Hand-over after my visit to the grid operators' joint purchasing office.

They need a heavy payload hexacopter frame, sold with empty motor positions, to carry mapping and inspection gear along power lines. They buy by public tender: 200 frames a year, with spares. Their own crews change damaged arms and landing gear in the field.

Given by the buyer:
- Opposite motors stand 1600 mm apart and turn 30 inch propellers. Each has four M3 screws on a 30 or 72 mm circle, lifts up to 118 N, and takes 16 A in hover and 46 A flat out.
- Take-off mass is up to 36 kg.
- The payload is 11 kg, on four M4 screws in a 160 mm square under the body. Below its mounting plate it is 140 mm fore and aft and 220 mm wide; it hangs 250 mm down in all.
- Supply is 48 V class, from four packs of 200 x 90 x 65 mm and 2.5 kg each, two in series and two in parallel. With one pack lost, the craft must still hover.

Wanted:
- Frame with landing gear at most 4.2 kg, without wiring parts, straps and packs.
- No lasting bend after an automatic landing at 0.5 m/s and full mass.
- One person rigs it and changes packs by hand, without tools. Power and signal to the motors need no separate plugging, and an arm cannot go where the rotor turns the other way.
- For the van: nothing larger than 850 x 850 x 550 mm once packed.
- Electronics dry in rain, from -20 to 50 °C, with the satellite receiver under cover.

The price aim is 3,000 euros a frame, without wiring.

The maker is a mid-sized light-engineering works with machining, moulding, printing, press, tube, sheet and welding shops. Foundries, composite moulders, forgers, platers, board makers and rubber firms supply it.

---

**Six pulls of 118 N, and the ground**

At 36 kg each rotor carries 59 N in hover, so 118 N is a 2 g climb. Packs and payload, 21 kg together, then pull 412 N on the body. On the ground each of four feet carries 88 N, and a landing at 0.5 m/s brings in ½ x 36 x 0.5² = 4.5 J. Neighbouring motors stand 800 mm apart, which leaves 38 mm between 762 mm propellers. The tips come within 419 mm of the centre, so the body has to stay well inside that.

**Arms that come off instead of folding**

The van limit rules out one rigid frame. Folding arms keep their leads connected, but here they have nowhere to go. With the joint 302 mm out, 566 mm of arm lies beyond it. Folded down from 373 mm above the ground, it would strike the floor. Folded sideways until it meets the next stub, it would still leave the craft over 1,000 mm across. Folded up over the lid, six arms would cross in the 64 mm left below the height limit.

So each arm pulls off and is 608 mm long. The body on its gear measures 732 x 706 x 486 mm.

**Pressed metal shells, because of the price**

Carbon laminate would give the stiffest shells for their mass. But a hub and six arms are seven hollow mouldings a frame. At an assumed three hours each for lay-up and trimming, and 50 euros an hour, that is over 1,000 euros, a third of the price aim.

I use 5052-H32 aluminium sheet instead, 0.8 mm for the hub and 0.6 mm for the arms. It is pressed as halves in cast zinc-alloy tools and laser welded; 2,400 arm halves a year carry the tools. The halves must part at their widest line. In the arm that line is also the neutral plane for lift, so the weld-softened metal sees little of that bending.

At the end of the coupling's sleeve the arm carries 118 N x 465 mm = 55 N m. A 47 mm tube with a 0.6 mm wall has a section modulus of about 1,000 mm³, which gives 55 MPa against a yield of 193 MPa.

The arm drains through a 2 mm hole at its lowest point, just beyond that sleeve. A plain hole would triple the stress at its edge, to 165 MPa. So a 20 mm ring of the same sheet, curved to the arm, is bonded on round it and doubles the wall. The stiffer spot draws a fifth more load, which leaves about 165 x 1.2 / 2 = 99 MPa.

A 3 mm phenolic plate is bonded on each pod and drilled for both motor circles. The motor's screws clamp plate and shell together, and a removable floor gives access to them.

**A hub built round four packs**

Four packs side by side would need a hatch over 410 mm across to go straight in. Stacked two on two they measure 200 x 180 x 130 mm, with a 269 mm diagonal. That passes a 300 mm hatch, 297.5 mm clear inside its rubber edging. The drum comes out 388 mm across.

The packs stand on a 2 mm routed phenolic deck. Two sheet keels under it carry the load to the drum's wall and lie over the landing gear's sockets. Four posts bring the payload's threads through the belly.

The lid is 1 mm polycarbonate, because metal or carbon would screen the satellite receiver. One draw latch and a hinge replace a ring of screws, which would need a tool. The lid's edge squeezes a 6 mm EPDM sponge to 3.7 mm at latch and hinge, and EPDM stays soft at -20 °C. A thin aluminium ring keeps the lid's rim from warping between them.

The metal hub screens the radio too, so two stub aerials hang below it, one on each side of the payload.

**A coupling that carries 59 N m and a plug**

The motor's lift acts 503 mm outside the joint face: 118 x 0.503 = 59 N m. Cross pins would be quick, but they leave play for the rotor to hammer. Instead a turned spigot enters a turned socket by 42 mm on a 51 mm fit, and a hand-tightened collar draws their faces together. If the fit alone carried it, with at most 39.5 mm between the outer ends of its two lands, the moment would become at least 1,500 N on each side. To keep the faces shut all round without the fit's help, the collar must pull about 4,600 N. No hand torque is shown to give that, so it must be worked out before release, and the collar given a larger grip if hands fall short.

All three pieces are anodised 6061-T6. The thread is M56 x 1.5 and lets go after 5.3 turns. One O-ring seals the nose, and a second drags in the collar against shaking loose.

A key sits 30° to one side of the bottom on odd arms and to the other side on even ones. Neighbouring rotors turn opposite ways, and with this key alone a wrong arm would still enter when rolled by 60°. So a second key sits 150° round from the first on odd arms and 120° on even ones, and sockets and spigots come in two kinds. The 30° between them are 13 mm at the fit, against 0.6 mm of play. At any roll a wrong arm stops 15 mm short of home, before its plug meets or its collar catches.

The second key lies in the upper half, where lift doesn't press the spigot's nose. Its screw enters from above, and threadlocker seals it. Its keyway is 1 mm wider than the key, so the first key alone lines up an XT90 connector that mates as the arm slides home.

**Current with one string gone**

Hover takes 6 x 16 = 96 A. Each string has plugs for 150 A and two 70 A fuses side by side, so one string can carry it alone. Each arm has a 50 A fuse. Its XT90 connectors bear 45 A continuously and 90 A for short spells, so 46 A flat out is a short-time load. All six flat out draw 276 A, 138 A a string on 140 A of fuses, and one string alone would blow them. Fuse derating and a thrust limit for that case are to be settled before release.

**Legs that are the springs**

Damped struts would absorb more, but they add mass and pieces. I use bowed 6061-T6 tube, 25 x 1 mm. A foot stands 273 mm outside the tube that holds the leg, so 88 N makes 24 N m. Over 435 mm³ that is 55 MPa, about a fifth of the drawn tube's typical 276 MPa. The 180 mm bend radius is over seven diameters, so the tube bends cold in its full temper.

The legs turn level under the belly and plug into two 7075-T6 cross tubes. Each skid pulls out with its two legs once two thumb screws are out. The screws' heads leave 163 mm between them for the payload.

**Small pieces, each by its number**

One moulded nylon retainer serves all three connectors of every arm, so 3,600 a year pay for its mould. Connector carriers, foot plugs and hinge parts run to 1,200 a year or fewer, in awkward shapes, and are sintered in nylon without tools. Keys and posts are turned from bar. Latch, screws, O-rings, plugs and skid caps are bought.

**Building and servicing it**

Keels and backing plates go into the open belly before the hub is welded shut. After painting come the gear sockets, screwed on while a gauge holds the two cross tubes 220 mm apart, then the arm sockets with their connectors. A gear half bonded in its own frame might fit that one alone. So its legs are slid onto the skid and pinned in a second gauge, with the same two tubes, while the glue sets. Both gauges are common to all frames from the first one sold. Board, socket panel and deck follow through the hatch, then the lid is hinged on, and the finished arms plug in last. With packs and deck out and the six branch plugs pulled, board and panel unscrew and lift out together.

**Check against the brief**

- Motor spacing and fixings: met, 1600 mm and both circles.
- 118 N a rotor at 36 kg: to be tested. The arm's plain wall has ample margin. The weak spots are the edge of each arm's drain hole, at some 99 MPa of 193 with its ring, the pockets for latch and hinge, estimated at 135 MPa of 193 even with a doubler behind each, and the shoulder of the spigot's tail, at 155 MPa of 240. A crack from a drain hole could cost an arm in flight, so before release the hole with its ring must pass a test under repeated load, and so must the pockets and the shoulder, which are stressed higher. The loaded frame may ring as low as 17 Hz, so the flight controller must be tuned for it.
- Payload screws and room: met, four M4 on a 160 mm square, 163 mm fore and aft for 140, 252 mm between aerials for 220, 294 mm to the ground for 250.
- Supply and packs: met, two 6S packs in series give 44.4 V. Hover on one string: plugs and fuses allow it; the heating of leads and board is to be tested.
- Mass: met, 3.8 kg of 4.2.
- Landing at 0.5 m/s: to be tested. I estimate first yield near 0.7 m/s on a level touchdown with the rotors still carrying the weight, and less on one skid or with motors cut. Both cases must be calculated first, and the tube's wall thickened if 0.5 m/s bends it. A harder landing bends a leg, and that gear half is changed.
- Packs by hand: met, by latch, straps and plugs. Rigging by hand: no tools, but the collars' pull isn't shown yet. Power and signal without separate plugging: met, with two contacts for each in every arm's connector. Arm on a wrong position: met, as its two keys keep a wrong arm out at any roll.
- Field spares: arms met, in two kinds. Gear halves to be tested: common gauges set both the halves and the tubes that they enter, but halves must still be swapped between frames to show that they fit.
- Van: met, 732 x 706 x 486 mm of 850 x 850 x 550, arms 608 mm.
- Rain and temperature: to be tested for the hub, once the packs' heat in it at 50 °C is worked out. The pods are vented, so speed controllers in them must be rainproof themselves. Satellite receiver under cover: met.
- Price: not costed, and must be before the tender. Pressed shells, plain bent legs and the shared retainer serve it; the gauges for the gear add to it.

design.py (build123d, millimetres) builds the pieces and their assembly, and ends with product, the parts list, where each made piece names the folder of its shop programs. Its other words: bodies: what moves as one, the first standing still; joins: how the copies of a body hold; joints: a tree, each at 0 in the pose drawn; stops: copies that meet at the end of a range; followers: pushed along until they touch; cables: drawn only; order: each copy with the way it comes from, and how far; show: about six seconds of the product at work; pushed: stays until it is moved on; carries: the load of its use; yearly: how many are made in a year; spec: the ratings, loads, sizes and flows of such a product; drives: what moves each axis; tools: tool points with their payload. Part 1 of 3:

FILE: design.py
"""Six-rotor heavy-lift airframe, 1600 mm wheelbase, wired up to its six empty motor pods."""
import functools
import math

from build123d import *


# ---- Layout
ARMS = range(1, 7)  # numbered clockwise from the one just right of the latch
ARM_STEP = 60
DIHEDRAL = 5
ARM_Z = 347  # where the arms' axes meet
MOTOR_R = 800
WALL, ARM_WALL = 0.8, 0.6
BOND, BEDDING, SEALANT = 0.2, 0.05, 0.1  # glue line in a socket; film of glue under a plate; sealant under the lid's fittings
TRIM, RUN_OUT = 6, 50  # what is trimmed off the lid's edge; stubs and arms run on this far through their press tools
M25_HOLE, M3_HOLE, M4_HOLE = 2.7, 3.4, 4.5

# ---- Hub shell
HUB_R, HUB_BULGE = 194, 10
BELLY_Z, BELLY_ROUND = 297, 26
RIM_Z, RIM_ROUND = 425, 6
LIP_R, LIP_H, LIP_ROUND = 161, 8, 2.5
HATCH_D, RETURN_H = 300, 6  # the lip turns down again round the hatch, and so makes a ring frame between the stubs
EDGING_D, EDGING_LAP = 3.5, 0.5  # a rubber bead on the hatch's edge, whose middle lies this far in on the sheet
STEP_R, STEP_H = 22, 3  # a step that stiffens the belly
PORT_R, PORT_D, FILTER = 150, 5, (14, 3)  # six filtered holes in the belly: the barometer's static ports, and drains
BULGE_R = (((RIM_Z - BELLY_Z) / 2) ** 2 + HUB_BULGE**2) / (2 * HUB_BULGE)
STUB_D, STUB_END = 56, 290
FLARE = [(165, 90, 53), (188, 71, 47), (208, 52, 40), (224, 37, 33), (235, 29.5, 29), (244, 28, 28)]  # along the arm, half width, half height
FLARE_BLEND = 16
SEAM_DIP = 2  # in the flares the seam runs this far under the stubs' axes, where the hub is widest from above
FLAT_Y, FLAT_DRAFT = 173, 10  # the two flats for latch and hinge, at the lid's edge
FLAT_W, FLAT_H, FLAT_ROUND, FLAT_BLEND = 32, 39, 4, 7
# An angle is bonded into the rim behind each flat and carries the arms' moments across it: about 100 MPa there with a motor out at 36 kg, 135 at full thrust.
RIM_DOUBLER_L, RIM_DOUBLER_R, RIM_DOUBLER_LEG, RIM_DOUBLER_T = 110, 157, 5.5, 1.2
LID_FLAT_W = 120  # the lid's rear flat runs right across its rim

# ---- Lid
LID_WALL, LID_GAP = 1, 3.7
LID_R, LID_Z, LID_H, LID_DRAFT = 179, RIM_Z + LID_GAP, 55, 3
CROWN_R, KNUCKLE_R = 530, 27
CROSS_W, CROSS_DEPTH, CROSS_FLOOR_R = 45, 6, 600  # four channels with parallel sides, which run out in the knuckle
CROSS_FROM, CROSS_TO, CROSS_SLOPE = 55, 160, 30  # the floor has its width at these two radii; the flanks lean from the upright
PANEL_TIP_R, PANEL_ROUND = 34, 4
BOSS_D, BOSS_H = 61, 8
GASKET_T, GASKET_BORE = 6, 2 * (LIP_R + LIP_ROUND)  # soft closed-cell EPDM sponge, 0.035 MPa under the lid's edge: some 35 N all round
LID_RING_T, LID_RING_UP, LID_RING_R, LID_RING_Y = 0.5, 6, 154, 148  # a flat ring keeps the dome from warping: the gasket is squeezed 38% at latch and hinge and 28% at the sides
LID_RING_HOLE, LID_RING_PITCH, LID_RING_HOLES = 12, 6, 23  # lightening holes along each side: diameter, degrees apart, number
BUFFER, BUFFER_FITTED, BUFFERS = (8, 6.7, 5), 4.4, [(-28, -168.5), (28, -168.5)]  # base, tip, height; two firm buffers behind the latch bring its draw to some 90 N

# ---- Arm and pod
ARM_ROOT_D, ARM_TIP_D, ARM_SLEEVE = 47, 33, 38
POD_D, POD_H, POD_BULGE, POD_ROUND, NECK_BLEND = 126, 48, 6, 4, 11
RECESS_D, RECESS_DEPTH, RECESS_ROUND = 102, 5.5, 1.5
VENT_W = 4
VENTS = [(11, -42, -14), (11, 14, 42), (21, -34, 34), (31, -24, 24), (41, -13, 13)]  # each side of the middle: across, from, to
FLOOR_HOLE_D, FLOOR_SCREW_X = 12, 33
POD_HATCH, POD_LAP, POD_LUG_W, POD_FLOOR_T, POD_SCREW_R = (78, 78, 22), 3, 9, 1.2, 49  # the floor comes off for the speed controller and the motor's screws
POD_NUT_HOLE, POD_NUT_HEAD = 5, (8, 0.8)  # rivet nuts M3
NECK_X = -75  # the pod's connector sits in the neck, clear of motor screws and speed controller
DRAIN_D, DRAIN_RING_D = 2, 20  # at the arm's lowest point; a ring of the arm's own sheet is bonded on round it
PLATE_D, PLATE_T, PLATE_BORE = 93, 3, 18
MOTOR_CIRCLES = (30, 72)  # motor foot: four M3 on PCD 30 or on PCD 72
WINDOW_FROM, WINDOW_TO, WINDOW_NARROW, WINDOW_WIDE, WINDOW_ROUND = 15, 38, 7, 37, 3
PLATE_Z = POD_H / 2 - RECESS_DEPTH
POD_X = (MOTOR_R + (PLATE_Z + PLATE_T) * math.sin(math.radians(DIHEDRAL))) / math.cos(math.radians(DIHEDRAL))

# ---- Arm coupling; z runs outward along the arm from the joint face
JOINT_X = 302
THREAD_D, THREAD_PITCH, THREAD_L, RELIEF_W, RELIEF_D, RELIEF_ROUND = 56, 1.5, 7.5, 3, 53.7, 1  # M56 x 1.5, greased
THREAD_PLAY = 0.12  # each thread is cut this much deeper on its diameter; 0.14 is left between the flanks once both are anodised
FIT_D, FIT_PLAY, NOSE_L = 51, 0.1, 42  # 0.05 of play is left once both are anodised
SOCKET_L, SOCKET_D, SOCKET_NECK = 47, STUB_D - 2 * WALL - 2 * BOND, JOINT_X - STUB_END
FLANGE_D, FLANGE_T, RING_D, RING_END = 53.4, 4, 50, 14
TAIL_D, TAIL_L, THIN = ARM_ROOT_D - 2 * ARM_WALL - 2 * BOND, 24, 0.9
RIVET_D, RIVET_HOLE, RIVET_Z = 3, 3.1, RING_END + TAIL_L / 2  # two blind rivets under the arm clock it on its spigot and back up the bond
SEAT_D, SEAT_Z, CARRIER_T, CARRIER_PLAY = 49.3, -24, 1.5, 0.3  # the arm connector's carrier
CARRIER_PIN, CARRIER_BOSS = (2, 6), 5  # two pins through the spigot's wall hold it against the plug's push and pull
RETAINER_T, RETAINER_PLAY, RETAINER_PITCH = 1.5, 0.15, 21  # a frame on two posts traps each connector's flange on its carrier
RETAINER_SCREW, RETAINER_HOLE, RETAINER_POST = (2.2, 6.5), 2.4, (5, 5.5, 1.7)  # tapping screw; the post's diameter, length and pilot
PLUG_FLOAT, PLUG_GAP = 0.4, 0.5  # the hub connector floats this much in a bed of soft silicone; the pair stays this short of bottoming
LANDS_GAP, LANDS_GAP_D = (-13, -25), 52  # the bore is relieved between its two lands, behind the thread's neck and the flange
KEY_D, KEY_H, KEY_PILOT, KEY_TIGHT, KEY_Z, KEY_FLARE = 7, 3, (5, 1.5), 0.01, -30, 3  # a shouldered key, screwed from outside the stub
KEY_TURN = 30  # odd arms have their first key this far to one side of the bottom and even arms to the other
SECOND_KEY, SECOND_PLAY = (120, -150), 1  # even and odd arms have a second key this far round from the first, so that neighbours can't be swapped at any roll; the play in its keyway
ORING_BORE, ORING_CORD, ORING_Z, GROOVE_W, GROOVE_D = 48, 1.5, -4, 2, 48.6
DRAG_Z, LIP_BORE = 6.5, 50.7  # a second, greased O-ring drags in the collar's lip with about 0.5 N m, so that it can't shake loose
DRAG_ROUND = 0.5  # the arm's bending passes under that ring's groove, which has round corners and a thick wall beneath it
COLLAR_D, COLLAR_FROM, COLLAR_TO, COLLAR_NOSE = 63, -10, 8, 2.5
COLLAR_THREAD, COLLAR_MOUTH_D = -8, 59.6  # where its thread starts, behind a counterbore
GRIP_GROOVES, GRIP_W, GRIP_DEPTH = (-7, -4, -1, 2), 1, 0.5
LEAD_IN = 0.5
COLLAR_TURNS = -COLLAR_THREAD / THREAD_PITCH

LEG_X, FOOT_Y = 353, 156
LEG_D, LEG_WALL, LEG_BEND_R = 25, 1, 180  # 6061-T6, bent cold at over seven diameters; 56 MPa under the 36 kg craft, and 5 g to yield
SKID_D, SKID_L, SKID_WALL, SKID_OUT = 12, 700, 0.8, 4  # each skid runs through the ends of its two legs, this far outboard of their middle
CAP_D, CAP_L, CAP_END, CAP_BORE = 18, 28, 3, 0.97 * SKID_D
SKID_X, SKID_Z, SKID_SEAT = LEG_X + SKID_OUT, CAP_D / 2, SKID_D + BOND  # caps and legs stand on the ground together
SOLE_T, FOOT_H, FOOT_FLAT = 1, 18, 8  # a plug inside each leg's end beds the skid, and its sole keeps the tube off the ground
ARCH_Y, ELBOW_X, HOLDER_H, LEG_RISE = 110, 109, 32, 10  # under the belly a second bend turns the leg along x, so that each skid pulls out with its two legs
LEG_Z = BELLY_Z - HOLDER_H
KNEE_Z = LEG_Z - math.hypot(LEG_X - ELBOW_X, FOOT_Y - ARCH_Y) * math.tan(math.radians(LEG_RISE))
CROSS_TUBE_D, CROSS_TUBE_WALL, CROSS_TUBE_L, STOP_PIN = 27, 0.9, 160, (3, 28)  # joins two legs to one arch; they butt on a pin that lies in its neutral plane
TUBE_CHAMFER = 0.3  # on the ends of skids and cross tubes
LEG_NOSE_L, LEG_NOSE_TIP, LEG_NOSE_PLUG = 10, 17, 8  # leads a leg in from 4 aside
HOLDER_X, HOLDER_L, HOLDER_WALL, HOLDER_WEB = 66, 28, 1.5, 3
HOLDER_SCREWS, RAIL_W, RAIL_T = (18, 26), 8, 6
THUMB_SEAT, THUMB_L, THUMB_PITCH, THUMB_HOLE = 19, 10, 0.7, 4.5  # the thumb screws point inward, under the belly
HOLDER_BORE = CROSS_TUBE_D + 0.15
BACKING, BACKING_T = (31, 39), 1.5

# ---- Inside the hub
FLOOR_Z = BELLY_Z + WALL
DECK_Z, DECK_W, DECK_REAR, DECK_T = 325, 176, 107, 2
DECK_LUGS, DECK_TONGUE = (200, 34), (140, 38, 48)  # for the cross straps; for the flight controller: root, length, slope
KEEL_T, KEEL_FLANGE, KEEL_WINDOW = 1, (176, 10), (24, 12, 3)  # two keels over the leg sockets carry packs and payload to the drum's wall
KEEL_L, KEEL_SWEEP, KEEL_HORN = 422, 65, 62  # their ends sweep up as horns to just under the seam, where the wall stands upright
POSTS = (160, 160)  # payload face: four M4 on a square of 160
POST_D, POST_FLANGE_D, POST_FLANGE_T, POST_PILOT, POST_THREAD, POST_DRILL = 8, 18, 1.5, 3, 10, 13
POST_TAPS = ((3, 0.5), (4, 0.7))  # for the deck's screw and for the payload's: size, pitch
COUNTERSINK = 6.72  # the deck's screws lie flush under the packs, ISO 10642 M3
PACK = (90, 200, 65)
STRAP_W, STRAP_T, STRAPS_ACROSS, STRAPS_ALONG, STRAP_WEAVE, SLOT_W = 20, 1, 100, 104, 11, 3
BOARD_W, BOARD_FRONT, BOARD_REAR, BOARD_T, BOARD_SCREWS, BOARD_SCREWS_Y = 104, -141, 32, 1.6, (92, 80), -40
STANDOFF = (14, 0.8, 5, 8)  # bonding standoff M3: base, its thickness, barrel, height
XT90, QS8 = (22, 10, 10.9, 4.5, 8), (30, 16, 15, 8, 14)  # connectors: width, height, pitch of the poles, pin, engagement
PLUS, MINUS = -1, 1  # in every connector plus lies toward its square end, -x, and minus toward its keyed end
PLUG_BACK, PLUG_FLANGE, PLUG_RIM = 10, 2, 2.5  # XT90 panel housings
BRANCHES, BRANCH_PINS_X, BRANCH_PIN_HOLE = (-51, -17, 17), 40, 3.8  # XT90 outlets along each side of the board, front to rear
BRANCH_X, BRANCH_SOCKET_L, BRANCH_PLUG_L = 56.5, 19, 20  # where the plug's nose ends in its socket; each housing's length behind the engagement
PACK_SOCKETS, PACK_SOCKET_Y, PACK_SOCKET_BACK, PACK_SOCKET_H, PACK_PLUG_L = (16, -16, -48, 48), -121, 12, 16, 22
PACK_FLANGE, PACK_SCREWS = (32, 30, 4), 23
PACK_LEAD, CLIP_SEATS, CLIP_T, CLIP_JAW, CLIP_THROAT = 6.3, [(89, -106), (89, -114)], 3, 1.4, 5.3  # a clip on each end of the panel holds a lower pack's leads off the hatch
PANEL, PANEL_T, PILLAR = (164, 39, 10), 1, (7, 90, 8)  # a channel on two pillars (flats, height, thread) brings the pack plugs up to the hatch, behind the latch
INPUT_PADS, INPUT_HOLE = [(5, -113), (11, -130), (39, -130), (44, -113)], 4.8  # each side: plus, both ends of the fuses between two packs, minus
CONTROLLER, CONTROLLER_Y, PAD_D, PAD_T, PADS = (70, 38, 16), 124, 12, 4, (54, 22)
RECEIVER, RECEIVER_X = (22, 46, 12), -108
AERIALS, AERIAL = [(-130, 30), (130, 30)], (8, 50)  # the hub screens radio, so the receiver's two aerials hang under the belly, one each side of the payload
SMA_D, SMA_PITCH, SMA_L, SMA_FLATS, SMA_NUT, SMA_BACK, SMA_HOLE = 6.35, 0.706, 9.5, 8, 2, 8, 6.5  # SMA bulkhead jack, 1/4-36 UNS
SWITCH_D, SWITCH_PITCH, SWITCH_L, SWITCH_DROP, SWITCH_FLATS = 12, 0.75, 14, 6, 14  # M12 x 0.75 panel switch in the drum's rear wall, so many degrees under its middle
SEAL_D, SEAL_T, SEAL_FITTED = 16, 1, 0.7
DECK_WINDOWS = [*((x, y, 50, 54) for x in (-29, 29) for y in (-62, 0, 62)), (0, CONTROLLER_Y, 34, 28)]
TIES, TIE_BASE, TIE_LOOP = [(112, -100, 90), (128, -17, 180), (112, 70, -90)], (12, 12, 1), (10, 7)  # on each side, front to rear: x, y, heading of the leads
GNSS_D, GNSS_H = 50, 12
DECK_TOP, BOARD_Z, PANEL_Z = DECK_Z + DECK_T, FLOOR_Z + STANDOFF[3], FLOOR_Z + BACKING_T + PILLAR[1]
BOARD_TOP = BOARD_Z + BOARD_T

# ---- Latch and hinge; on a flat, x runs up from the lid's edge and z outward
LATCH_L, LATCH_W, LATCH_T, LATCH_WIRE, LATCH_REACH = 40, 15, 0.8, 1.8, 15
LATCH_PIVOT_Z, LATCH_BAIL_Z, LATCH_NOSE_R, LATCH_CRANK, LATCH_PIN, LATCH_BASE_L = 4.8, 4, 3.8, 4, 2, 21
LATCH_HOLES, HOOK_X, HOOK_PLAY = (-6.5, -17), 3, 0.15  # the gasket takes up the play
LATCH_X = HOOK_X + HOOK_PLAY - (LATCH_REACH - LATCH_WIRE)
KEEPER_W, KEEPER_L, HOOK_W, KEEPER_HOLE_X, KEEPER_PITCH = 20, 10.5, 7.5, 6, 10
HINGE_W, HINGE_T, KNUCKLE_D, KNUCKLE_W, HINGE_BORE, HINGE_PLAY = 25, 3, 8, 20, 3.2, 0.3
HINGE_AXIS, BRACKET_FOOT, BRACKET_TOP, LEAF_H = (8, 16), -34, -8, 14
HINGE_HOLES, HINGE_PITCH = (-29, 7), 16
DOUBLER_W, DOUBLER_FROM, DOUBLER_TO = 72, 2.5, 16  # spreads the hinge's load along the lid's rim
DOUBLER_BACK = LID_WALL + BEDDING + BACKING_T
BRACE_W, BRACE_BACK = 70, 5.5  # carries the rim's load across the keeper's pocket
LID_OPEN, LID_REST = 110, 193.3  # open for loading; swung right over, it lies on the two rear arms


def sin(angle):
    return math.sin(math.radians(angle))


def cos(angle):
    return math.cos(math.radians(angle))


def corners(width, length):
    return [(sx * width / 2, sy * length / 2) for sx, sy in ((1, 1), (-1, 1), (-1, -1), (1, -1))]


UP = (Align.CENTER, Align.CENTER, Align.MIN)
DOWN = (Align.CENTER, Align.CENTER, Align.MAX)
FLIP = Rot(180, 0, 0)
ARM_AT = {k: Rot(0, 0, -ARM_STEP * k) * Pos(0, 0, ARM_Z) * Rot(0, -DIHEDRAL, 0) for k in ARMS}
JOINT_AT = {k: ARM_AT[k] * Plane.YZ.offset(JOINT_X).location for k in ARMS}
KEYED_AT = {k: JOINT_AT[k] * Rot(0, 0, KEY_TURN * (-1) ** k) for k in ARMS}  # socket and spigot, each with its key side toward -Y
POD_AT = {k: ARM_AT[k] * Pos(POD_X, 0, 0) for k in ARMS}
FRONT = Plane((0, -FLAT_Y, LID_Z), x_dir=(0, sin(FLAT_DRAFT), cos(FLAT_DRAFT)), z_dir=(0, -cos(FLAT_DRAFT), sin(FLAT_DRAFT))).location
REAR = Rot(0, 0, 180) * FRONT
LEG_AT = [Pos(x, y, 0) * Rot(0, 0, 180 * (x < 0)) for x, y in corners(2 * LEG_X, 2 * FOOT_Y)]
HOLDER_AT = [Pos(x, y, LEG_Z) * Rot(0, 0, 180 * (y > 0)) for x, y in corners(2 * HOLDER_X, 2 * ARCH_Y)]
POD_SCREWS = [(POD_SCREW_R * cos(angle), POD_SCREW_R * sin(angle)) for angle in range(45, 360, 90)]
HOLDER_HOLES = [(at * Pos(x, y)).position for at in HOLDER_AT for x, y in corners(*HOLDER_SCREWS)]
PORTS = [(PORT_R * cos(angle), PORT_R * sin(angle)) for angle in range(ARM_STEP // 2, 360, ARM_STEP)]
BOARD_HOLES = [(x, y + BOARD_SCREWS_Y) for x, y in corners(*BOARD_SCREWS)]
SWITCH_AT = Pos(0, HUB_R - BULGE_R, (BELLY_Z + RIM_Z) / 2) * Rot(90 - SWITCH_DROP, 0, 0) * Pos(0, 0, -BULGE_R)  # on the skin, z inward
LATCH_SCREWS = [FRONT * Pos(LATCH_X + x, 0) for x in LATCH_HOLES]
KEEPER_SCREWS = [FRONT * Pos(HOOK_X + KEEPER_HOLE_X, side * KEEPER_PITCH / 2, SEALANT) for side in (-1, 1)]
BRACKET_SCREWS, LEAF_SCREWS = ([REAR * Pos(x, side * HINGE_PITCH / 2, z) for side in (-1, 1)] for x, z in zip(HINGE_HOLES, (0, SEALANT)))


def beneath(turn, radius, z):
    """A place on a coupling's round, turned from its bottom; z points outward."""
    return Rot(0, 0, turn) * Pos(0, -radius, z) * Rot(90, 0, 0)


KEYS = {k: (0, SECOND_KEY[k % 2]) for k in ARMS}
KEY_SCREWS = [at * beneath(turn, STUB_D / 2, KEY_Z) for k, at in KEYED_AT.items() for turn in KEYS[k]]  # by turns in the belly and in the shell
RIVETS = [beneath(turn, ARM_ROOT_D / 2, RIVET_Z) for turn in (-KEY_TURN, KEY_TURN)]
DRAIN = beneath(0, ARM_ROOT_D / 2, RING_END + TAIL_L + DRAIN_D)


def turned(profile):
    """A piece of revolution about Z, from its (radius, z) corners."""
    with BuildPart() as piece:
        with BuildSketch(Plane.XZ):
            with BuildLine():
                Polyline(*profile, close=True)
            make_face()
        revolve(axis=Axis.Z)
    return piece.part


# ---------------------------------------------------------------- shells

def drum_section(inset):
    """Half the section of the hub's drum, inset from its skin."""
    low, high = BELLY_Z + inset, RIM_Z - inset
    edge = HUB_R - BULGE_R + math.sqrt((BULGE_R - inset) ** 2 - ((high - low) / 2) ** 2)
    step = [(STEP_R + 3 * STEP_H, low), (STEP_R, low + STEP_H)]
    top, toe = high + LIP_H, HATCH_D / 2 + LIP_ROUND + inset
    lip = [(toe, top - RETURN_H), (toe + 1, top), (LIP_R - inset - 0.5, top), (LIP_R - inset, high)]
    with BuildSketch() as section:
        with BuildLine():
            Polyline((edge, low), *step, (0, low + STEP_H), (0, top - RETURN_H), *lip, (edge, high))
            ThreePointArc((edge, high), (HUB_R - inset, (low + high) / 2), (edge, low))
        make_face()
        rounds = [BELLY_ROUND - inset, RIM_ROUND - inset, 3 * STEP_H - inset, 3 * STEP_H + inset, *(LIP_ROUND + side * inset for side in (1, -1, -1, 1))]
        for corner, radius in zip([(edge, low), (edge, high), *step, *lip], rounds):
            fillet(section.vertices().sort_by_distance(corner)[0], radius)
    return section.sketch


def stub_body(inset):
    """One stub along X, with the flare that runs into the drum."""
    with BuildPart() as stub:
        for before, (x, wide, high), after in zip([FLARE[0], *FLARE], FLARE, [*FLARE[1:], None]):
            lean = [math.hypot(1, (after[i] - before[i]) / (after[0] - before[0])) if after else 1 for i in (1, 2)]
            with BuildSketch(Plane.YZ.offset(x)):
                Ellipse(wide - inset * lean[0], high - inset * lean[1])
        loft()
        with BuildSketch(Plane.YZ.offset(FLARE[-1][0])):
            Circle(STUB_D / 2 - inset)
        extrude(amount=STUB_END + RUN_OUT - FLARE[-1][0])
    return stub.part


def flat_pocket(width, inset, blend=0):
    """The pocket in front of a flat, with sloping sides that may blend into it."""
    deep, high, grow = 16, 60, 0.5 * inset
    with BuildPart() as pocket:
        for z, spread in ((-inset, grow), (deep - inset, grow + 0.8 * deep)):
            with BuildSketch(Plane.XY.offset(z)):
                with Locations(((high - FLAT_H) / 2, 0)):
                    RectangleRounded(high + FLAT_H + 2 * spread, width + 2 * spread, FLAT_BLEND + spread)
        loft(ruled=True)
        if blend:
            fillet(pocket.faces().sort_by(Axis.Z)[0].edges(), blend + inset)
    return pocket.part


@functools.cache
def hub_body(inset):
    """The hub's outside (inset 0), or the room in it."""
    section, stub, pocket = drum_section(inset), stub_body(inset), flat_pocket(FLAT_W, inset, FLAT_BLEND)
    with BuildPart() as hub:
        with BuildSketch(Plane.XZ.rotated((0, 0, ARM_STEP / 2))):
            add(section)
        revolve(axis=Axis.Z)
        add([at * stub for at in ARM_AT.values()])
        roots = [e for e in hub.edges().filter_by(GeomType.BSPLINE) if all(math.hypot((e @ t).X, (e @ t).Y) < HUB_R + 0.1 for t in (0, 0.5, 1))]
        fillet(roots, FLARE_BLEND + inset)
        add([FRONT * pocket, REAR * pocket], mode=Mode.SUBTRACT)
        fillet(hub.edges(Select.NEW), FLAT_ROUND - inset)
    return hub.part


def above_seam(lift=0.0):
    """What lies over the hub's seam, a flat six-sided pyramid that holds the axes of all stubs."""
    with BuildPart() as above:
        for apothem, dip in ((LIP_R / 2, SEAM_DIP), (FLARE[3][0], SEAM_DIP), (FLARE[-1][0], 0), (2 * MOTOR_R, 0)):
            with BuildSketch(Plane.XY.offset(ARM_Z + lift - dip + apothem * math.tan(math.radians(DIHEDRAL)))):
                RegularPolygon(apothem, len(ARMS), major_radius=False, rotation=ARM_STEP / 2)
        loft(ruled=True)
    return above.part


BELLY_HOLES = [([(p.X, p.Y) for p in HOLDER_HOLES], M4_HOLE), (corners(*POSTS), POST_D + BOND), (PORTS, PORT_D), (AERIALS, SMA_HOLE)]


@functools.cache
def hub_casing():
    """Both halves of the hub as one."""
    skin, room = hub_body(0), hub_body(WALL)
    with BuildPart() as hub:
        add(skin)
        add(room, mode=Mode.SUBTRACT)
        with Locations(*[at * Pos(0, 0, -SOCKET_NECK) for at in JOINT_AT.values()]):  # stub mouths
            Cylinder(STUB_D, 2 * RUN_OUT, align=UP, mode=Mode.SUBTRACT)
    return hub.part


def make_hub_shell():
    casing, above = hub_casing(), above_seam()
    with BuildPart() as shell:
        add(casing)
        add(above, mode=Mode.INTERSECT)
        with Locations((0, 0, RIM_Z)):  # hatch
            Cylinder(HATCH_D / 2, 2 * LIP_H, mode=Mode.SUBTRACT)
        with Locations(*KEY_SCREWS[1::2]):
            Cylinder(RIVET_HOLE / 2, 4 * WALL, mode=Mode.SUBTRACT)
        with Locations(*LATCH_SCREWS, *BRACKET_SCREWS):
            Cylinder(M25_HOLE / 2, 4 * WALL, mode=Mode.SUBTRACT)
    return shell.part


def make_hub_belly():
    casing, above = hub_casing(), above_seam()
    with BuildPart() as belly:
        add(casing)
        add(above, mode=Mode.SUBTRACT)
        for spots, size in BELLY_HOLES:
            with Locations(*[(x, y, BELLY_Z) for x, y in spots]):
                Cylinder(size / 2, 4 * WALL, mode=Mode.SUBTRACT)
        for places, size in ((KEY_SCREWS[0::2], RIVET_HOLE), ([SWITCH_AT], SWITCH_D + BOND)):
            with Locations(*places):
                Cylinder(size / 2, 4 * WALL, mode=Mode.SUBTRACT)
    return belly.part


RIM_BEND_R, RIM_BEND = FLAT_ROUND - WALL, 90 - FLAT_DRAFT
RIM_DOUBLER_Z = RIM_Z - WALL - BEDDING
RIM_BEND_Y = FLAT_Y + (LID_Z - RIM_DOUBLER_Z + RIM_BEND_R) * math.tan(math.radians(FLAT_DRAFT)) - (WALL + BEDDING + RIM_BEND_R) / cos(FLAT_DRAFT)


def rim_doubler_plan():
    """The leg that lies under the rim, up to the bend."""
    with BuildSketch() as plan:
        Rectangle(RIM_DOUBLER_L, RIM_BEND_Y, align=(Align.CENTER, Align.MIN))
        Circle(RIM_DOUBLER_R, mode=Mode.SUBTRACT)
        fillet(plan.vertices().group_by(Axis.Y)[0], 3)
    return plan.sketch


def make_rim_doubler():
    """As it lies behind the rear flat, with its top on z = 0."""
    plan, bend = rim_doubler_plan(), Axis((0, RIM_BEND_Y, -RIM_BEND_R), (-1, 0, 0))
    with BuildPart() as doubler:
        extrude(plan, amount=RIM_DOUBLER_T, dir=(0, 0, -1))
        edge = doubler.faces().sort_by(Axis.Y)[-1]
        revolve(edge, bend, RIM_BEND)
        extrude(edge.rotate(bend, RIM_BEND), amount=RIM_DOUBLER_LEG)
    return doubler.part


def make_hatch_edging():
    """A slit bead, as it sits on the hatch's edge."""
    skin, room = drum_section(0), drum_section(WALL)
    with BuildSketch() as sheet:
        add(skin)
        add(room, mode=Mode.SUBTRACT)
        Rectangle(HATCH_D, 4 * RIM_Z, mode=Mode.SUBTRACT)
    with BuildPart() as edging:
        with BuildSketch(Plane.XZ):
            with Locations((HATCH_D / 2 + EDGING_LAP, RIM_Z + LIP_H - RETURN_H - WALL / 2)):
                Circle(EDGING_D / 2)
            add(sheet.sketch, mode=Mode.SUBTRACT)
        revolve(axis=Axis.Z)
    return edging.part


def lid_panel(inset):
    """What stands up between two channels of the sunk cross, toward +X. Its base is tilted to fall with their floors, so that they keep their width."""
    fall = (CROSS_FROM + CROSS_TO) / (2 * CROSS_FLOOR_R)
    tilt = math.degrees(math.atan(fall / cos(45)))
    apex, half_angle = CROSS_W / 2 / sin(45), math.degrees(math.atan(cos(tilt)))
    foot = LID_Z + LID_H - CROSS_DEPTH + CROSS_FROM * CROSS_TO / (2 * CROSS_FLOOR_R) - fall * CROSS_W / 2
    base = Plane((apex, 0, foot)).rotated((0, tilt, 0))
    with BuildPart() as panel:
        for z in (-16, 12):
            shift = z * math.tan(math.radians(CROSS_SLOPE)) + inset / cos(CROSS_SLOPE)
            tip, far = shift / sin(half_angle), 1.1 * LID_R
            wide = (far - tip) * math.tan(math.radians(half_angle))
            with BuildSketch(base.offset(z)) as wedge:
                Polygon((tip, 0), (far, -wide), (far, wide), align=None)
                fillet(wedge.vertices().sort_by(Axis.X)[0], PANEL_TIP_R - shift)
        loft(ruled=True)
    return panel.part


@functools.cache
def lid_body(inset, skirt=0):
    """The solid dome inside the lid's skin; skirt lengthens it below its edge."""
    top, lean = LID_Z + LID_H - inset, math.tan(math.radians(LID_DRAFT))
    boss_r, boss_z = BOSS_D / 2 - 0.6 * inset, top - CROSS_DEPTH + BOSS_H
    panel, front, rear = lid_panel(inset), flat_pocket(FLAT_W, inset), flat_pocket(LID_FLAT_W, inset)

    def on_sphere(r, summit, radius):
        return r, summit - radius + math.sqrt(radius**2 - r**2)

    with BuildPart() as cross:  # the sunk cross, which also leaves the boss's flank
        with BuildSketch(Plane.XZ):
            with BuildLine():
                start, end = (on_sphere(r, top - CROSS_DEPTH, CROSS_FLOOR_R - inset) for r in (boss_r + BOSS_H / 2, LID_R))
                RadiusArc(start, end, CROSS_FLOOR_R - inset)
                Polyline(end, (LID_R, boss_z + BOSS_H), (boss_r - BOSS_H / 2, boss_z + BOSS_H), start)
            make_face()
        revolve(axis=Axis.Z)
        with PolarLocations(0, 4):
            add(panel, mode=Mode.SUBTRACT)
    with BuildPart() as lid:
        with BuildSketch(Plane.XZ) as section:
            with BuildLine():
                start, shoulder = (on_sphere(r, top, CROWN_R - inset) for r in (boss_r + 2, LID_R - inset - KNUCKLE_R * lean))
                RadiusArc(start, shoulder, CROWN_R - inset)
                Polyline(shoulder, (LID_R - inset + skirt * lean, LID_Z - skirt), (0, LID_Z - skirt), (0, boss_z), (start[0], boss_z), start)
            make_face()
            fillet(section.vertices().sort_by_distance(shoulder)[0], KNUCKLE_R - inset)
        revolve(axis=Axis.Z)
        add([FRONT * front, REAR * rear], mode=Mode.SUBTRACT)
        fillet([e for e in lid.edges(Select.NEW) if (e @ 0.5).Z > LID_Z - skirt + 0.1], FLAT_ROUND - inset)
        add(cross.part, mode=Mode.SUBTRACT)
        fillet(lid.edges(Select.NEW), PANEL_ROUND - inset)
    return lid.part


def make_lid():
    skin, room = lid_body(0), lid_body(LID_WALL, TRIM)
    with BuildPart() as lid:
        add(skin)
        add(room, mode=Mode.SUBTRACT)
        with Locations(*KEEPER_SCREWS, *LEAF_SCREWS):
            Cylinder(M25_HOLE / 2, 4 * LID_WALL, mode=Mode.SUBTRACT)
    return lid.part


ARM_ROOT_X, ARM_NECK_X = JOINT_X + RING_END - POD_X, 2 * POD_BULGE - POD_D / 2  # the arm's origin is the middle of its pod
ARM_JOINT = Plane.YZ.offset(JOINT_X - POD_X).location
ARM_HOLES = [*((ARM_JOINT * at, RIVET_HOLE) for at in RIVETS), (ARM_JOINT * DRAIN, DRAIN_D)]


@functools.cache
def arm_body(inset):
    """The outside of the arm with its pod (inset 0), or the room in it."""
    half, edge = POD_H / 2 - inset, POD_D / 2 - POD_BULGE - 0.6 * inset
    root, neck = ARM_ROOT_X - RUN_OUT, ARM_NECK_X
    floor_r, rim_r = RECESS_D / 2 - RECESS_DEPTH / 2 + 0.6 * inset, RECESS_D / 2 + 0.6 * inset
    with BuildPart() as arm:
        with BuildSketch(Plane.XZ) as barrel:
            with BuildLine():
                Polyline((edge, -half), (0, -half), (0, half), (edge, half))
                ThreePointArc((edge, half), (POD_D / 2 - inset, 0), (edge, -half))
            make_face()
            fillet(barrel.vertices().group_by(Axis.X)[-1], POD_ROUND - inset)
        revolve(axis=Axis.Z)
        with BuildSketch(Plane.XY):
            Polygon((root, 0), (neck, 0), (neck, ARM_TIP_D / 2 - inset), (ARM_ROOT_X + ARM_SLEEVE, ARM_ROOT_D / 2 - inset), (root, ARM_ROOT_D / 2 - inset), align=None)
        revolve(axis=Axis.X)
        fillet(arm.edges().filter_by(GeomType.BSPLINE), NECK_BLEND + inset)
        with Locations((0, 0, PLATE_Z - inset)):  # recess for the motor plate
            Cone(floor_r, 2 * rim_r - floor_r, 2 * RECESS_DEPTH, align=UP, mode=Mode.SUBTRACT)
        for radius, size in ((rim_r, 2.5 - inset), (floor_r, RECESS_ROUND + inset)):
            fillet([e for e in arm.edges().filter_by(GeomType.CIRCLE) if abs(e.radius - radius) < 0.01], size)
    return arm.part


def arm_half(keep):
    skin, room = arm_body(0), arm_body(ARM_WALL)
    with BuildPart() as half:
        add(skin)
        add(room, mode=Mode.SUBTRACT)
        split(bisect_by=Plane.YZ.offset(ARM_ROOT_X))
        split(bisect_by=Plane.XY, keep=keep)
    return half.part


def motor_openings():
    """Bore, windows and screw holes. The pod's top runs on under the whole plate and has the same ones, so the motor's screws clamp both."""
    with BuildSketch() as window:
        Polygon((WINDOW_FROM, -WINDOW_NARROW / 2), (WINDOW_TO, -WINDOW_WIDE / 2), (WINDOW_TO, WINDOW_WIDE / 2), (WINDOW_FROM, WINDOW_NARROW / 2), align=None)
        fillet(window.vertices(), WINDOW_ROUND)
    with BuildSketch() as openings:
        Circle(PLATE_BORE / 2)
        with PolarLocations(0, 4, start_angle=45):
            add(window.sketch)
        for circle in MOTOR_CIRCLES:
            with PolarLocations(circle / 2, 4):
                Circle(M3_HOLE / 2)
    return openings.sketch


def pod_hatch():
    """The opening in the pod's underside; its corners lie under the motor's outer screws, and its sides leave lands for the nuts."""
    with BuildSketch() as hatch:
        RectangleRounded(*POD_HATCH, rotation=45)
    return hatch.sketch


def make_arm():
    half, openings = arm_half(Keep.TOP), motor_openings()
    with BuildPart() as arm:
        add(half)
        extrude(openings, amount=POD_H, mode=Mode.SUBTRACT)
    return arm.part


def make_arm_underside():
    half, hatch = arm_half(Keep.BOTTOM), pod_hatch()
    with BuildPart() as arm:
        add(half)
        with BuildSketch():
            add(hatch)
            with Locations(*POD_SCREWS):
                Circle(POD_NUT_HOLE / 2)
        extrude(amount=-POD_H, mode=Mode.SUBTRACT)
        for place, size in ARM_HOLES:
            with Locations(place):
                Cylinder(size / 2, 4 * ARM_WALL, mode=Mode.SUBTRACT)
    return arm.part


def make_pod_floor():
    with BuildPart() as floor:
        with BuildSketch() as outline:
            RectangleRounded(POD_HATCH[0] + 2 * POD_LAP, POD_HATCH[1] + 2 * POD_LAP, POD_HATCH[2] + POD_LAP, rotation=45)
            for turn in (45, -45):  # lugs for the screws
                SlotCenterToCenter(2 * POD_SCREW_R, POD_LUG_W, rotation=turn)
            fillet([v for v in outline.vertices() if abs(math.hypot(v.X, v.Y) - math.hypot(POD_HATCH[0] / 2 + POD_LAP, POD_LUG_W / 2)) < 0.01], POD_LUG_W / 2)
            for y, start, end in VENTS:
                with Locations(((start + end) / 2, y), ((start + end) / 2, -y)):
                    SlotOverall(end - start, VENT_W, mode=Mode.SUBTRACT)
            Circle(FLOOR_HOLE_D / 2, mode=Mode.SUBTRACT)
            with Locations((FLOOR_SCREW_X, 0), (-FLOOR_SCREW_X, 0), *POD_SCREWS):  # the first two hold a speed controller
                Circle(M3_HOLE / 2, mode=Mode.SUBTRACT)
        extrude(amount=POD_FLOOR_T)
    return floor.part


def make_drain_ring():
    """Curved to the arm, which runs along Y and touches z = 0 from below."""
    inside = ARM_ROOT_D / 2 + BOND
    with BuildPart() as ring:
        with BuildSketch(Plane.XZ):
            with Locations((0, -ARM_ROOT_D / 2)):
                Circle(inside + ARM_WALL)
                Circle(inside, mode=Mode.SUBTRACT)
        extrude(amount=DRAIN_RING_D, both=True)
        Cylinder(DRAIN_RING_D / 2, ARM_ROOT_D / 2, mode=Mode.INTERSECT)
        Cylinder(DRAIN_D / 2, ARM_ROOT_D / 2, mode=Mode.SUBTRACT)
    return ring.part


def make_motor_plate():
    openings = motor_openings()
    with BuildPart() as plate:
        with BuildSketch():
            Circle(PLATE_D / 2)
            add(openings, mode=Mode.SUBTRACT)
        extrude(amount=PLATE_T)
    return plate.part


# ---------------------------------------------------------------- arm coupling

THREAD_CHAMFER = (THREAD_D - RELIEF_D) / 2
SOCKET_TAIL = [(SOCKET_D / 2 - LEAD_IN, -SOCKET_L), (SOCKET_D / 2, LEAD_IN - SOCKET_L), (SOCKET_D / 2, -SOCKET_NECK), (THREAD_D / 2, -SOCKET_NECK)]
SOCKET_RELIEF = [(THREAD_D / 2, -THREAD_L - RELIEF_W), (RELIEF_D / 2, -THREAD_L - RELIEF_W), (RELIEF_D / 2, -THREAD_L), (THREAD_D / 2, -THREAD_L)]
SOCKET_HEAD = [(THREAD_D / 2, -THREAD_CHAMFER), (RELIEF_D / 2, 0)]
SOCKET_BORE = [(FIT_D / 2 + 0.3, 0), (FIT_D / 2, -2 * LEAD_IN), (FIT_D / 2, -NOSE_L - PLUG_GAP)]
SOCKET_SEAT = [(LANDS_GAP_D / 2, -NOSE_L - PLUG_GAP), (LANDS_GAP_D / 2, -SOCKET_L)]  # the hub connector's carrier is drawn against this shoulder
SOCKET_RECESS = [(FIT_D / 2, LANDS_GAP[0]), (LANDS_GAP_D / 2, LANDS_GAP[0] - 3), (LANDS_GAP_D / 2, LANDS_GAP[1] + 3), (FIT_D / 2, LANDS_GAP[1])]
KEY_SEAT = math.sqrt(FIT_D**2 - KEY_D**2) / 2  # where the key's shoulder meets the bore

NOSE_R, TAIL_END, WAIST_R = (FIT_D - FIT_PLAY) / 2, RING_END + TAIL_L, ORING_BORE / 2 - THIN
SPIGOT_NOSE = [(NOSE_R - 0.3, -NOSE_L), (NOSE_R, 3 * LEAD_IN - NOSE_L), (NOSE_R, 0), (FLANGE_D / 2, 0)]
SPIGOT_TAIL = [(FLANGE_D / 2, FLANGE_T), (RING_D / 2, FLANGE_T), (RING_D / 2, RING_END - 1), (RING_D / 2 - 1, RING_END), (TAIL_D / 2, RING_END),
               (TAIL_D / 2, TAIL_END - 1), (TAIL_D / 2 - 0.3, TAIL_END)]
SPIGOT_BORE = [(SEAT_D / 2, -NOSE_L), (SEAT_D / 2, ORING_Z - 4.5), (WAIST_R, ORING_Z - 2),
               (WAIST_R, FLANGE_T), (TAIL_D / 2 - THIN, DRAG_Z), (TAIL_D / 2 - THIN, TAIL_END)]
SPIGOT_RECESS = [(WAIST_R, ORING_Z + 1), (WAIST_R + 1, ORING_Z + 3), (WAIST_R + 1, FLANGE_T - 2), (WAIST_R, FLANGE_T)]
SPIGOT_HOLES = [beneath(turn, TAIL_D / 2, RIVET_Z) for turn in (-2 * KEY_TURN, 0, 2 * KEY_TURN)]  # an odd or an even arm takes two of the three
KEYWAY_W, KEYWAY_END, KEYWAY_ROUND = KEY_D + FIT_PLAY, SEAT_Z + CARRIER_T + 2, 2
CARRIER_PINS = [beneath(turn, NOSE_R - FIT_PLAY, SEAT_Z + CARRIER_BOSS / 2) for turn in (-90, 90)]

COLLAR_BORE_R = LIP_BORE / 2
COLLAR_OUTSIDE = [(COLLAR_D / 2 - 1, COLLAR_FROM), (COLLAR_D / 2, COLLAR_FROM + 1), (COLLAR_D / 2, COLLAR_TO - COLLAR_NOSE), (COLLAR_D / 2 - COLLAR_NOSE, COLLAR_TO)]
COLLAR_LIP = [(COLLAR_BORE_R, COLLAR_TO), (COLLAR_BORE_R, FLANGE_T + 1), (COLLAR_BORE_R + 0.4, FLANGE_T)]
COLLAR_INSIDE = [(THREAD_D / 2 + 0.2, FLANGE_T), (THREAD_D / 2 + 0.2, 0), (THREAD_D / 2, 0), (THREAD_D / 2, COLLAR_THREAD + 0.3), (THREAD_D / 2 + 0.3, COLLAR_THREAD),
                 (COLLAR_MOUTH_D / 2, COLLAR_THREAD), (COLLAR_MOUTH_D / 2, COLLAR_FROM)]


def arm_socket(second):
    """The socket with its second key so far round from the first."""
    blank = turned(SOCKET_TAIL + SOCKET_RELIEF + SOCKET_HEAD + SOCKET_BORE[:2] + SOCKET_RECESS + SOCKET_BORE[2:] + SOCKET_SEAT)
    with BuildPart() as socket:
        add(blank)
        fillet([e for e in socket.edges().filter_by(GeomType.CIRCLE) if abs(e.radius - RELIEF_D / 2) < 0.01 and e.arc_center.Z < -1], RELIEF_ROUND)
        with Locations(beneath(0, 0, KEY_Z), beneath(second, 0, KEY_Z)):
            Cylinder(KEY_PILOT[0] / 2, SOCKET_D, align=UP, mode=Mode.SUBTRACT)
    return socket.part


def make_odd_socket():
    return arm_socket(SECOND_KEY[1])


def make_even_socket():
    return arm_socket(SECOND_KEY[0])


def make_key_pin():
    """Its shoulder lies on z = 0. The pilot is pressed into the socket's wall, 0.035 tight once that is anodised; an M3 screw draws key, socket and stub together."""
    pilot = (KEY_PILOT[0] + KEY_TIGHT) / 2
    return turned([(1.5, -KEY_H), (KEY_D / 2, -KEY_H), (KEY_D / 2, 0), (pilot, 0), (pilot, KEY_PILOT[1] - 0.2), (pilot - 0.2, KEY_PILOT[1]), (1.5, KEY_PILOT[1])])


def keyway(width, end):
    """What is cut from the spigot's nose for a key. It is flared: the key is in its straight part before the contacts meet."""
    with BuildPart() as slot:
        with BuildSketch(Plane.XZ):
            with Locations((0, -NOSE_L)):
                RectangleRounded(width, 2 * (NOSE_L + end), KEYWAY_ROUND)
                Trapezoid(width + 2 * KEY_FLARE, KEY_FLARE, 45, align=(Align.CENTER, Align.MIN))
        extrude(amount=FIT_D)
    return slot.part


def arm_spigot(second):
    """The spigot with its second keyway so far round from the first; that one ends short of the plug's carrier."""
    first_way, second_way = keyway(KEYWAY_W, KEYWAY_END), keyway(KEY_D + SECOND_PLAY, SEAT_Z - 1)
    blank = turned(SPIGOT_NOSE + SPIGOT_TAIL + sorted(SPIGOT_BORE + SPIGOT_RECESS[:-1], key=lambda corner: corner[1])[::-1])
    with BuildPart() as spigot:
        add(blank)
        for z, root in ((ORING_Z, GROOVE_D), (DRAG_Z, ORING_BORE)):
            with BuildSketch(Plane.XY.offset(z)):
                Circle(FIT_D)
                Circle(root / 2, mode=Mode.SUBTRACT)
            extrude(amount=GROOVE_W / 2, both=True, mode=Mode.SUBTRACT)
        fillet([e for e in spigot.edges().filter_by(GeomType.CIRCLE) if abs(e.radius - ORING_BORE / 2) < 0.01 and abs(e.arc_center.Z - DRAG_Z) < GROOVE_W], DRAG_ROUND)
        add([first_way, Rot(0, 0, second) * second_way], mode=Mode.SUBTRACT)
        with Locations(*SPIGOT_HOLES):
            Cylinder(RIVET_HOLE / 2, 4 * THIN, mode=Mode.SUBTRACT)
        with Locations(*CARRIER_PINS):
            Cylinder(CARRIER_PIN[0] / 2 + BEDDING, 4 * THIN, mode=Mode.SUBTRACT)
    return spigot.part


def make_odd_spigot():
    return arm_spigot(SECOND_KEY[1])


def make_even_spigot():
    return arm_spigot(SECOND_KEY[0])


def make_collar():
    blank = turned(COLLAR_OUTSIDE + COLLAR_LIP + COLLAR_INSIDE)
    with BuildPart() as collar:
        add(blank)
        with BuildSketch(Plane.XZ):
            with Locations(*[(COLLAR_D / 2, z) for z in GRIP_GROOVES]):
                Rectangle(2 * GRIP_DEPTH, GRIP_W)
        revolve(axis=Axis.Z, mode=Mode.SUBTRACT)
    return collar.part


def plug_outline(kind, grow=0.0):
    """Section of a connector's housing; its two large corners key it."""
    wide, high = kind[:2]
    with BuildSketch() as outline:
        Rectangle(wide + 2 * grow, high + 2 * grow)
        fillet(outline.vertices().group_by(Axis.X)[-1], 0.4 * high + grow)
        fillet(outline.vertices().group_by(Axis.X)[0], 1.6 + grow)
    return outline.sketch


MATED = 2 * (PLUG_FLANGE + PLUG_BACK) - XT90[-1] + PLUG_GAP  # flange to flange
HUB_SEAT_Z = SEAT_Z - MATED
RETAINER_Z = PLUG_FLANGE + RETAINER_PLAY  # over the carrier's face
RETAINER_SPOTS = [(0, side * RETAINER_PITCH / 2) for side in (-1, 1)]

def make_plug_retainer():
    """Laps 2 mm over a connector's flange, and leaves it free to float sideways."""
    rim, opening = plug_outline(XT90, PLUG_RIM + PLUG_FLOAT), plug_outline(XT90, PLUG_FLOAT)
    with BuildPart() as retainer:
        with BuildSketch():
            add(rim)
            SlotCenterToCenter(RETAINER_PITCH, RETAINER_POST[0] + 1, rotation=90)
            add(opening, mode=Mode.SUBTRACT)
            with Locations(*RETAINER_SPOTS):
                Circle(RETAINER_HOLE / 2, mode=Mode.SUBTRACT)
        extrude(amount=RETAINER_T)
    return retainer.part


def with_posts(blank, seat):
    """A carrier with the two posts for its retainer; the connector's flange lies on the place seat."""
    size, length, pilot = RETAINER_POST
    with BuildPart() as carrier:
        add(blank)
        with Locations(*[seat * Pos(x, y, RETAINER_Z) for x, y in RETAINER_SPOTS]):
            Cylinder(size / 2, length, align=DOWN)
            Hole(pilot / 2, length)
    return carrier.part


def make_plug_carrier():
    """Holds the arm's connector in the spigot's nose. Its lug clocks it, and stops at the keyway's end when the holes for the two pins line up."""
    radius, opening = (SEAT_D - CARRIER_PLAY) / 2, plug_outline(XT90, 0.1)
    with BuildPart() as carrier:
        with GridLocations(2 * radius - CARRIER_PIN[1], 0, 2, 1):
            Box(CARRIER_PIN[1], CARRIER_BOSS, CARRIER_BOSS, align=UP)
        Cylinder(radius, CARRIER_BOSS, align=UP, mode=Mode.INTERSECT)
        Cylinder(radius, CARRIER_T, align=UP)
        with BuildSketch(Plane.XZ.offset(NOSE_R - 0.3)) as lug:
            Rectangle(KEYWAY_W - 2 * FIT_PLAY, KEYWAY_END - SEAT_Z, align=(Align.CENTER, Align.MIN))
            fillet(lug.vertices().group_by(Axis.Y)[-1], KEYWAY_ROUND)
        extrude(amount=-CARRIER_T)
        extrude(opening, amount=CARRIER_T, mode=Mode.SUBTRACT)
        with Locations(*[Pos(0, 0, -SEAT_Z) * at for at in CARRIER_PINS]):
            Hole(CARRIER_PIN[0] / 2 + BEDDING, 2 * CARRIER_PIN[1])
    return with_posts(carrier.part, FLIP)


def make_socket_carrier():
    """Closes the socket behind the spigot's nose and holds the hub's connector. The key passes through its eye, which clocks it and takes the plug's push."""
    rim, front, hat, eye = (LANDS_GAP_D - CARRIER_PLAY) / 2, -NOSE_L - PLUG_GAP, 0.7 * XT90[0], KEY_D / 2 + 2
    cup = turned([(0, HUB_SEAT_Z), (hat, HUB_SEAT_Z), (hat, front), (rim, front), (rim, -SOCKET_L), (rim - 1, -SOCKET_L), (rim - 1, front - CARRIER_T),
                  (hat - CARRIER_T, front - CARRIER_T), (hat - CARRIER_T, HUB_SEAT_Z - CARRIER_T), (0, HUB_SEAT_Z - CARRIER_T)])
    opening = plug_outline(XT90, PLUG_FLOAT)
    with BuildPart() as carrier:
        add(cup)
        with BuildSketch(Plane.XZ.offset(KEY_SEAT - KEY_H)):
            with Locations((0, front)):
                Rectangle(2 * eye, KEY_Z - front, align=(Align.CENTER, Align.MIN))
            with Locations((0, KEY_Z)):
                Circle(eye)
                Circle(KEYWAY_W / 2, mode=Mode.SUBTRACT)
        extrude(amount=CARRIER_T)
        extrude(opening, amount=-SOCKET_L, mode=Mode.SUBTRACT)
    return with_posts(carrier.part, Pos(0, 0, HUB_SEAT_Z))


def make_neck_carrier():
    """Slid in from the arm's root until the taper stops it; it holds the pod's connector and keeps rain out of the arm."""
    taper = (ARM_ROOT_D - ARM_TIP_D) / 2 / (ARM_NECK_X - ARM_ROOT_X - ARM_SLEEVE)
    radius, skirt = ARM_TIP_D / 2 - ARM_WALL - BEDDING + taper * (ARM_NECK_X - NECK_X), 6
    cup = turned([(0, 0), (radius, 0), (radius + taper * skirt, -skirt), (radius - 1, -skirt), (radius - 1, -CARRIER_T), (0, -CARRIER_T)])
    opening = plug_outline(XT90, 0.1)
    with BuildPart() as carrier:
        add(cup)
        extrude(opening, amount=-skirt, mode=Mode.SUBTRACT)
    return with_posts(carrier.part, Location())


# ---------------------------------------------------------------- landing gear

LEG_PATH = [(0, 0, SOLE_T), (0, 0, KNEE_Z), (ELBOW_X - LEG_X, ARCH_Y - FOOT_Y, LEG_Z), (STOP_PIN[0] / 2 + LEG_NOSE_L - LEG_X, ARCH_Y - FOOT_Y, LEG_Z)]
LEG_HOLE_AT = Location((HOLDER_X - LEG_X, ARCH_Y - FOOT_Y, LEG_Z), (90, 0, 0))  # for the thumb screw
SKID_HOLE_AT = Location((SKID_OUT, 0, SKID_Z), (90, 0, 0))
LEG_PLUG_D = LEG_D - 2 * LEG_WALL - BOND


def make_right_leg():
    """The legs are handed: each skid has a right and a left one."""
    with BuildPart() as leg:
        with BuildLine() as path:
            FilletPolyline(*LEG_PATH, radius=LEG_BEND_R)
        with BuildSketch(Plane(LEG_PATH[0])):
            Circle(LEG_D / 2)
            Circle(LEG_D / 2 - LEG_WALL, mode=Mode.SUBTRACT)
        sweep(path=path.line)
        with Locations(LEG_HOLE_AT):
            Cylinder(THUMB_HOLE / 2, LEG_D, align=UP, mode=Mode.SUBTRACT)
        with Locations(SKID_HOLE_AT):
            Cylinder(SKID_SEAT / 2, 2 * LEG_D, mode=Mode.SUBTRACT)
    return leg.part


def make_left_leg():
    right = make_right_leg()
    with BuildPart() as leg:
        mirror(right, about=Plane.XZ)
    return leg.part


def make_leg_nose():
    plug, wall = LEG_PLUG_D / 2, 1
    return turned([(0, LEG_NOSE_L), (LEG_NOSE_TIP / 2, LEG_NOSE_L), (LEG_D / 2, 0), (plug, 0), (plug, LEAD_IN - LEG_NOSE_PLUG), (plug - 0.2, -LEG_NOSE_PLUG),
                   (plug - wall, -LEG_NOSE_PLUG), (plug - wall, wall), (LEG_NOSE_TIP / 2 - wall, LEG_NOSE_L - 2 * wall), (0, LEG_NOSE_L - 2 * wall)])


def make_cross_tube():
    with BuildPart() as tube:
        with BuildSketch(Plane.YZ):
            Circle(CROSS_TUBE_D / 2)
            Circle(CROSS_TUBE_D / 2 - CROSS_TUBE_WALL, mode=Mode.SUBTRACT)
        extrude(amount=CROSS_TUBE_L / 2, both=True)
        chamfer(tube.edges().filter_by(GeomType.CIRCLE), TUBE_CHAMFER)
        with Locations(*[Location((x, 0, 0), (-90, 0, 0)) for x in (-HOLDER_X, HOLDER_X)]):
            Cylinder(THUMB_HOLE / 2, CROSS_TUBE_D, align=UP, mode=Mode.SUBTRACT)
        Cylinder(STOP_PIN[0] / 2 + BEDDING, 2 * CROSS_TUBE_D, rotation=(90, 0, 0), mode=Mode.SUBTRACT)
    return tube.part


def holder_section(bore):
    """The leg socket's extruded section: ring, screw boss, web and a flange with two rails."""
    with BuildSketch() as section:
        Circle(HOLDER_BORE / 2 + HOLDER_WALL)
        with Locations((THUMB_SEAT / 2, 0)):
            Rectangle(THUMB_SEAT, RAIL_W)
        with Locations((0, HOLDER_H / 2)):
            Rectangle(HOLDER_WEB, HOLDER_H)
        with Locations((0, HOLDER_H - HOLDER_WEB / 2)):
            Rectangle(HOLDER_SCREWS[1], HOLDER_WEB)
        with Locations(*[(side * HOLDER_SCREWS[1] / 2, HOLDER_H - RAIL_T / 2) for side in (-1, 1)]):
            Rectangle(RAIL_W, RAIL_T)
        fillet([v for v in section.vertices() if abs(abs(v.X) - HOLDER_WEB / 2) < 0.01], HOLDER_WEB)
        fillet([v for v in section.vertices() if abs(v.X) > 2 * HOLDER_WEB and abs(v.Y) > 1], 1)
        Circle(bore / 2, mode=Mode.SUBTRACT)
    return section.sketch


def make_leg_socket():
    section = holder_section(HOLDER_BORE)
    with BuildPart() as socket:
        with BuildSketch(Plane.YZ):
            add(section)
        extrude(amount=HOLDER_L / 2, both=True)
        chamfer([e for e in socket.edges().filter_by(GeomType.CIRCLE) if abs(e.radius - HOLDER_BORE / 2) < 0.01], LEAD_IN)
        with Locations(*[(x, y, HOLDER_H) for x, y in corners(*HOLDER_SCREWS)]):
            Hole(2, RAIL_T)
        with Locations(Rot(-90, 0, 0)):
            Cylinder(2, THUMB_SEAT, align=UP, mode=Mode.SUBTRACT)
    return socket.part


def make_backing_plate():
    with BuildPart() as plate:
        with BuildSketch():
            RectangleRounded(*BACKING, 6)
            with Locations(*corners(*HOLDER_SCREWS)):
                Circle(M4_HOLE / 2, mode=Mode.SUBTRACT)
        extrude(amount=BACKING_T)
    return plate.part


def make_foot_plug():
    """Closes a leg's lower end, flush with the tube, and beds the skid over the leg's whole width."""
    with BuildPart() as plug:
        Cylinder(LEG_D / 2, SOLE_T, align=UP)
        fillet(plug.edges().sort_by(Axis.Z)[0], LEAD_IN)
        Cylinder(LEG_PLUG_D / 2, FOOT_H, align=UP)
        chamfer(plug.edges().sort_by(Axis.Z)[-1], LEAD_IN)
        with Locations((FOOT_FLAT, 0, SOLE_T)):  # a flat opens the seat on its outboard side, where epoxy fills up to the tube
            Box(LEG_D, LEG_D, FOOT_H, align=(Align.MIN, Align.CENTER, Align.MIN), mode=Mode.SUBTRACT)
        with Locations(SKID_HOLE_AT):
            Cylinder(SKID_SEAT / 2, 2 * LEG_D, mode=Mode.SUBTRACT)
    return plug.part


def make_skid():
    with BuildPart() as skid:
        with BuildSketch(Plane.XZ):
            Circle(SKID_D / 2)
            Circle(SKID_D / 2 - SKID_WALL, mode=Mode.SUBTRACT)
        extrude(amount=SKID_L / 2, both=True)
        chamfer(skid.edges().filter_by(GeomType.CIRCLE).group_by(SortBy.RADIUS)[-1], TUBE_CHAMFER)
    return skid.part


def make_skid_cap():
    with BuildPart() as cap:
        with Locations((0, 0, CAP_END)):
            Cylinder(CAP_D / 2, CAP_L, align=DOWN)
        fillet(cap.edges().sort_by(Axis.Z)[-1], 6)
        fillet(cap.edges().sort_by(Axis.Z)[0], 2.5)
        Cylinder(CAP_BORE / 2, CAP_L, align=DOWN, mode=Mode.SUBTRACT)
    return cap.part


# ---------------------------------------------------------------- inside the hub

KEEL_H = DECK_Z - FLOOR_Z


def keel_web():
    """The web seen from outboard, with the floor at y = 0; its ends follow the belly up into the flares, and taper out there."""
    faces = [Plane((HOLDER_X + side * KEEL_T / 2, 0, FLOOR_Z), x_dir=(0, 1, 0), z_dir=(1, 0, 0)) for side in (-1, 1)]
    rooms = [face.to_local_coords(section(hub_body(WALL), face)) for face in faces]
    with BuildSketch() as web:
        Rectangle(KEEL_L, KEEL_HORN, align=(Align.CENTER, Align.MIN))
        with Locations((0, KEEL_H - 2 * KEEL_T)):
            RectangleRounded(KEEL_L, 3 * KEEL_SWEEP, KEEL_SWEEP, align=(Align.CENTER, Align.MIN), mode=Mode.SUBTRACT)
        for room in rooms:
            add(room, mode=Mode.INTERSECT)
        with Locations((-ARCH_Y, 0), (ARCH_Y, 0)):  # bears on the backing plates
            Rectangle(BACKING[1] + 2 * BOND, 2 * BACKING_T, mode=Mode.SUBTRACT)
        with Locations(*[(y, BOARD_TOP + XT90[1] / 2 - FLOOR_Z) for y in (*BRANCHES, -BRANCHES[0])]):  # the branch plugs reach through to the board
            RectangleRounded(*KEEL_WINDOW, mode=Mode.SUBTRACT)
    return web.sketch


def make_keel():
    web, (length, wide) = keel_web(), KEEL_FLANGE
    with BuildPart() as keel:
        extrude(web, amount=KEEL_T, dir=(0, 0, 1))
        with BuildSketch(Plane.YZ):  # the flange under the deck, bent outboard
            with Locations((KEEL_H - 2 * KEEL_T, 2 * KEEL_T)):
                Circle(2 * KEEL_T)
                Circle(KEEL_T, mode=Mode.SUBTRACT)
                Rectangle(wide, wide, align=(Align.MIN, Align.MAX), mode=Mode.INTERSECT)
            with Locations((KEEL_H, 2 * KEEL_T)):
                Rectangle(KEEL_T, wide - 2 * KEEL_T, align=(Align.MAX, Align.MIN))
        extrude(amount=length / 2, both=True)
    return keel.part


PACK_SOCKET_AT = [Pos(x, PACK_SOCKET_Y, PANEL_Z) * Rot(0, 0, -90) for x in PACK_SOCKETS]
PACK_AT = [Pos(math.copysign(PACK[0] / 2, x), 0, DECK_TOP + STRAP_T + PACK[2] * (abs(x) < PACK[0] / 4)) for x in PACK_SOCKETS]
PANEL_HOLES = [(x + side * PACK_SCREWS / 2, PACK_SOCKET_Y) for x in PACK_SOCKETS for side in (-1, 1)]
PILLARS = [(side * (HOLDER_X + HOLDER_SCREWS[0] / 2), -ARCH_Y - HOLDER_SCREWS[1] / 2) for side in (1, -1)]  # each is also a screw of a front leg socket
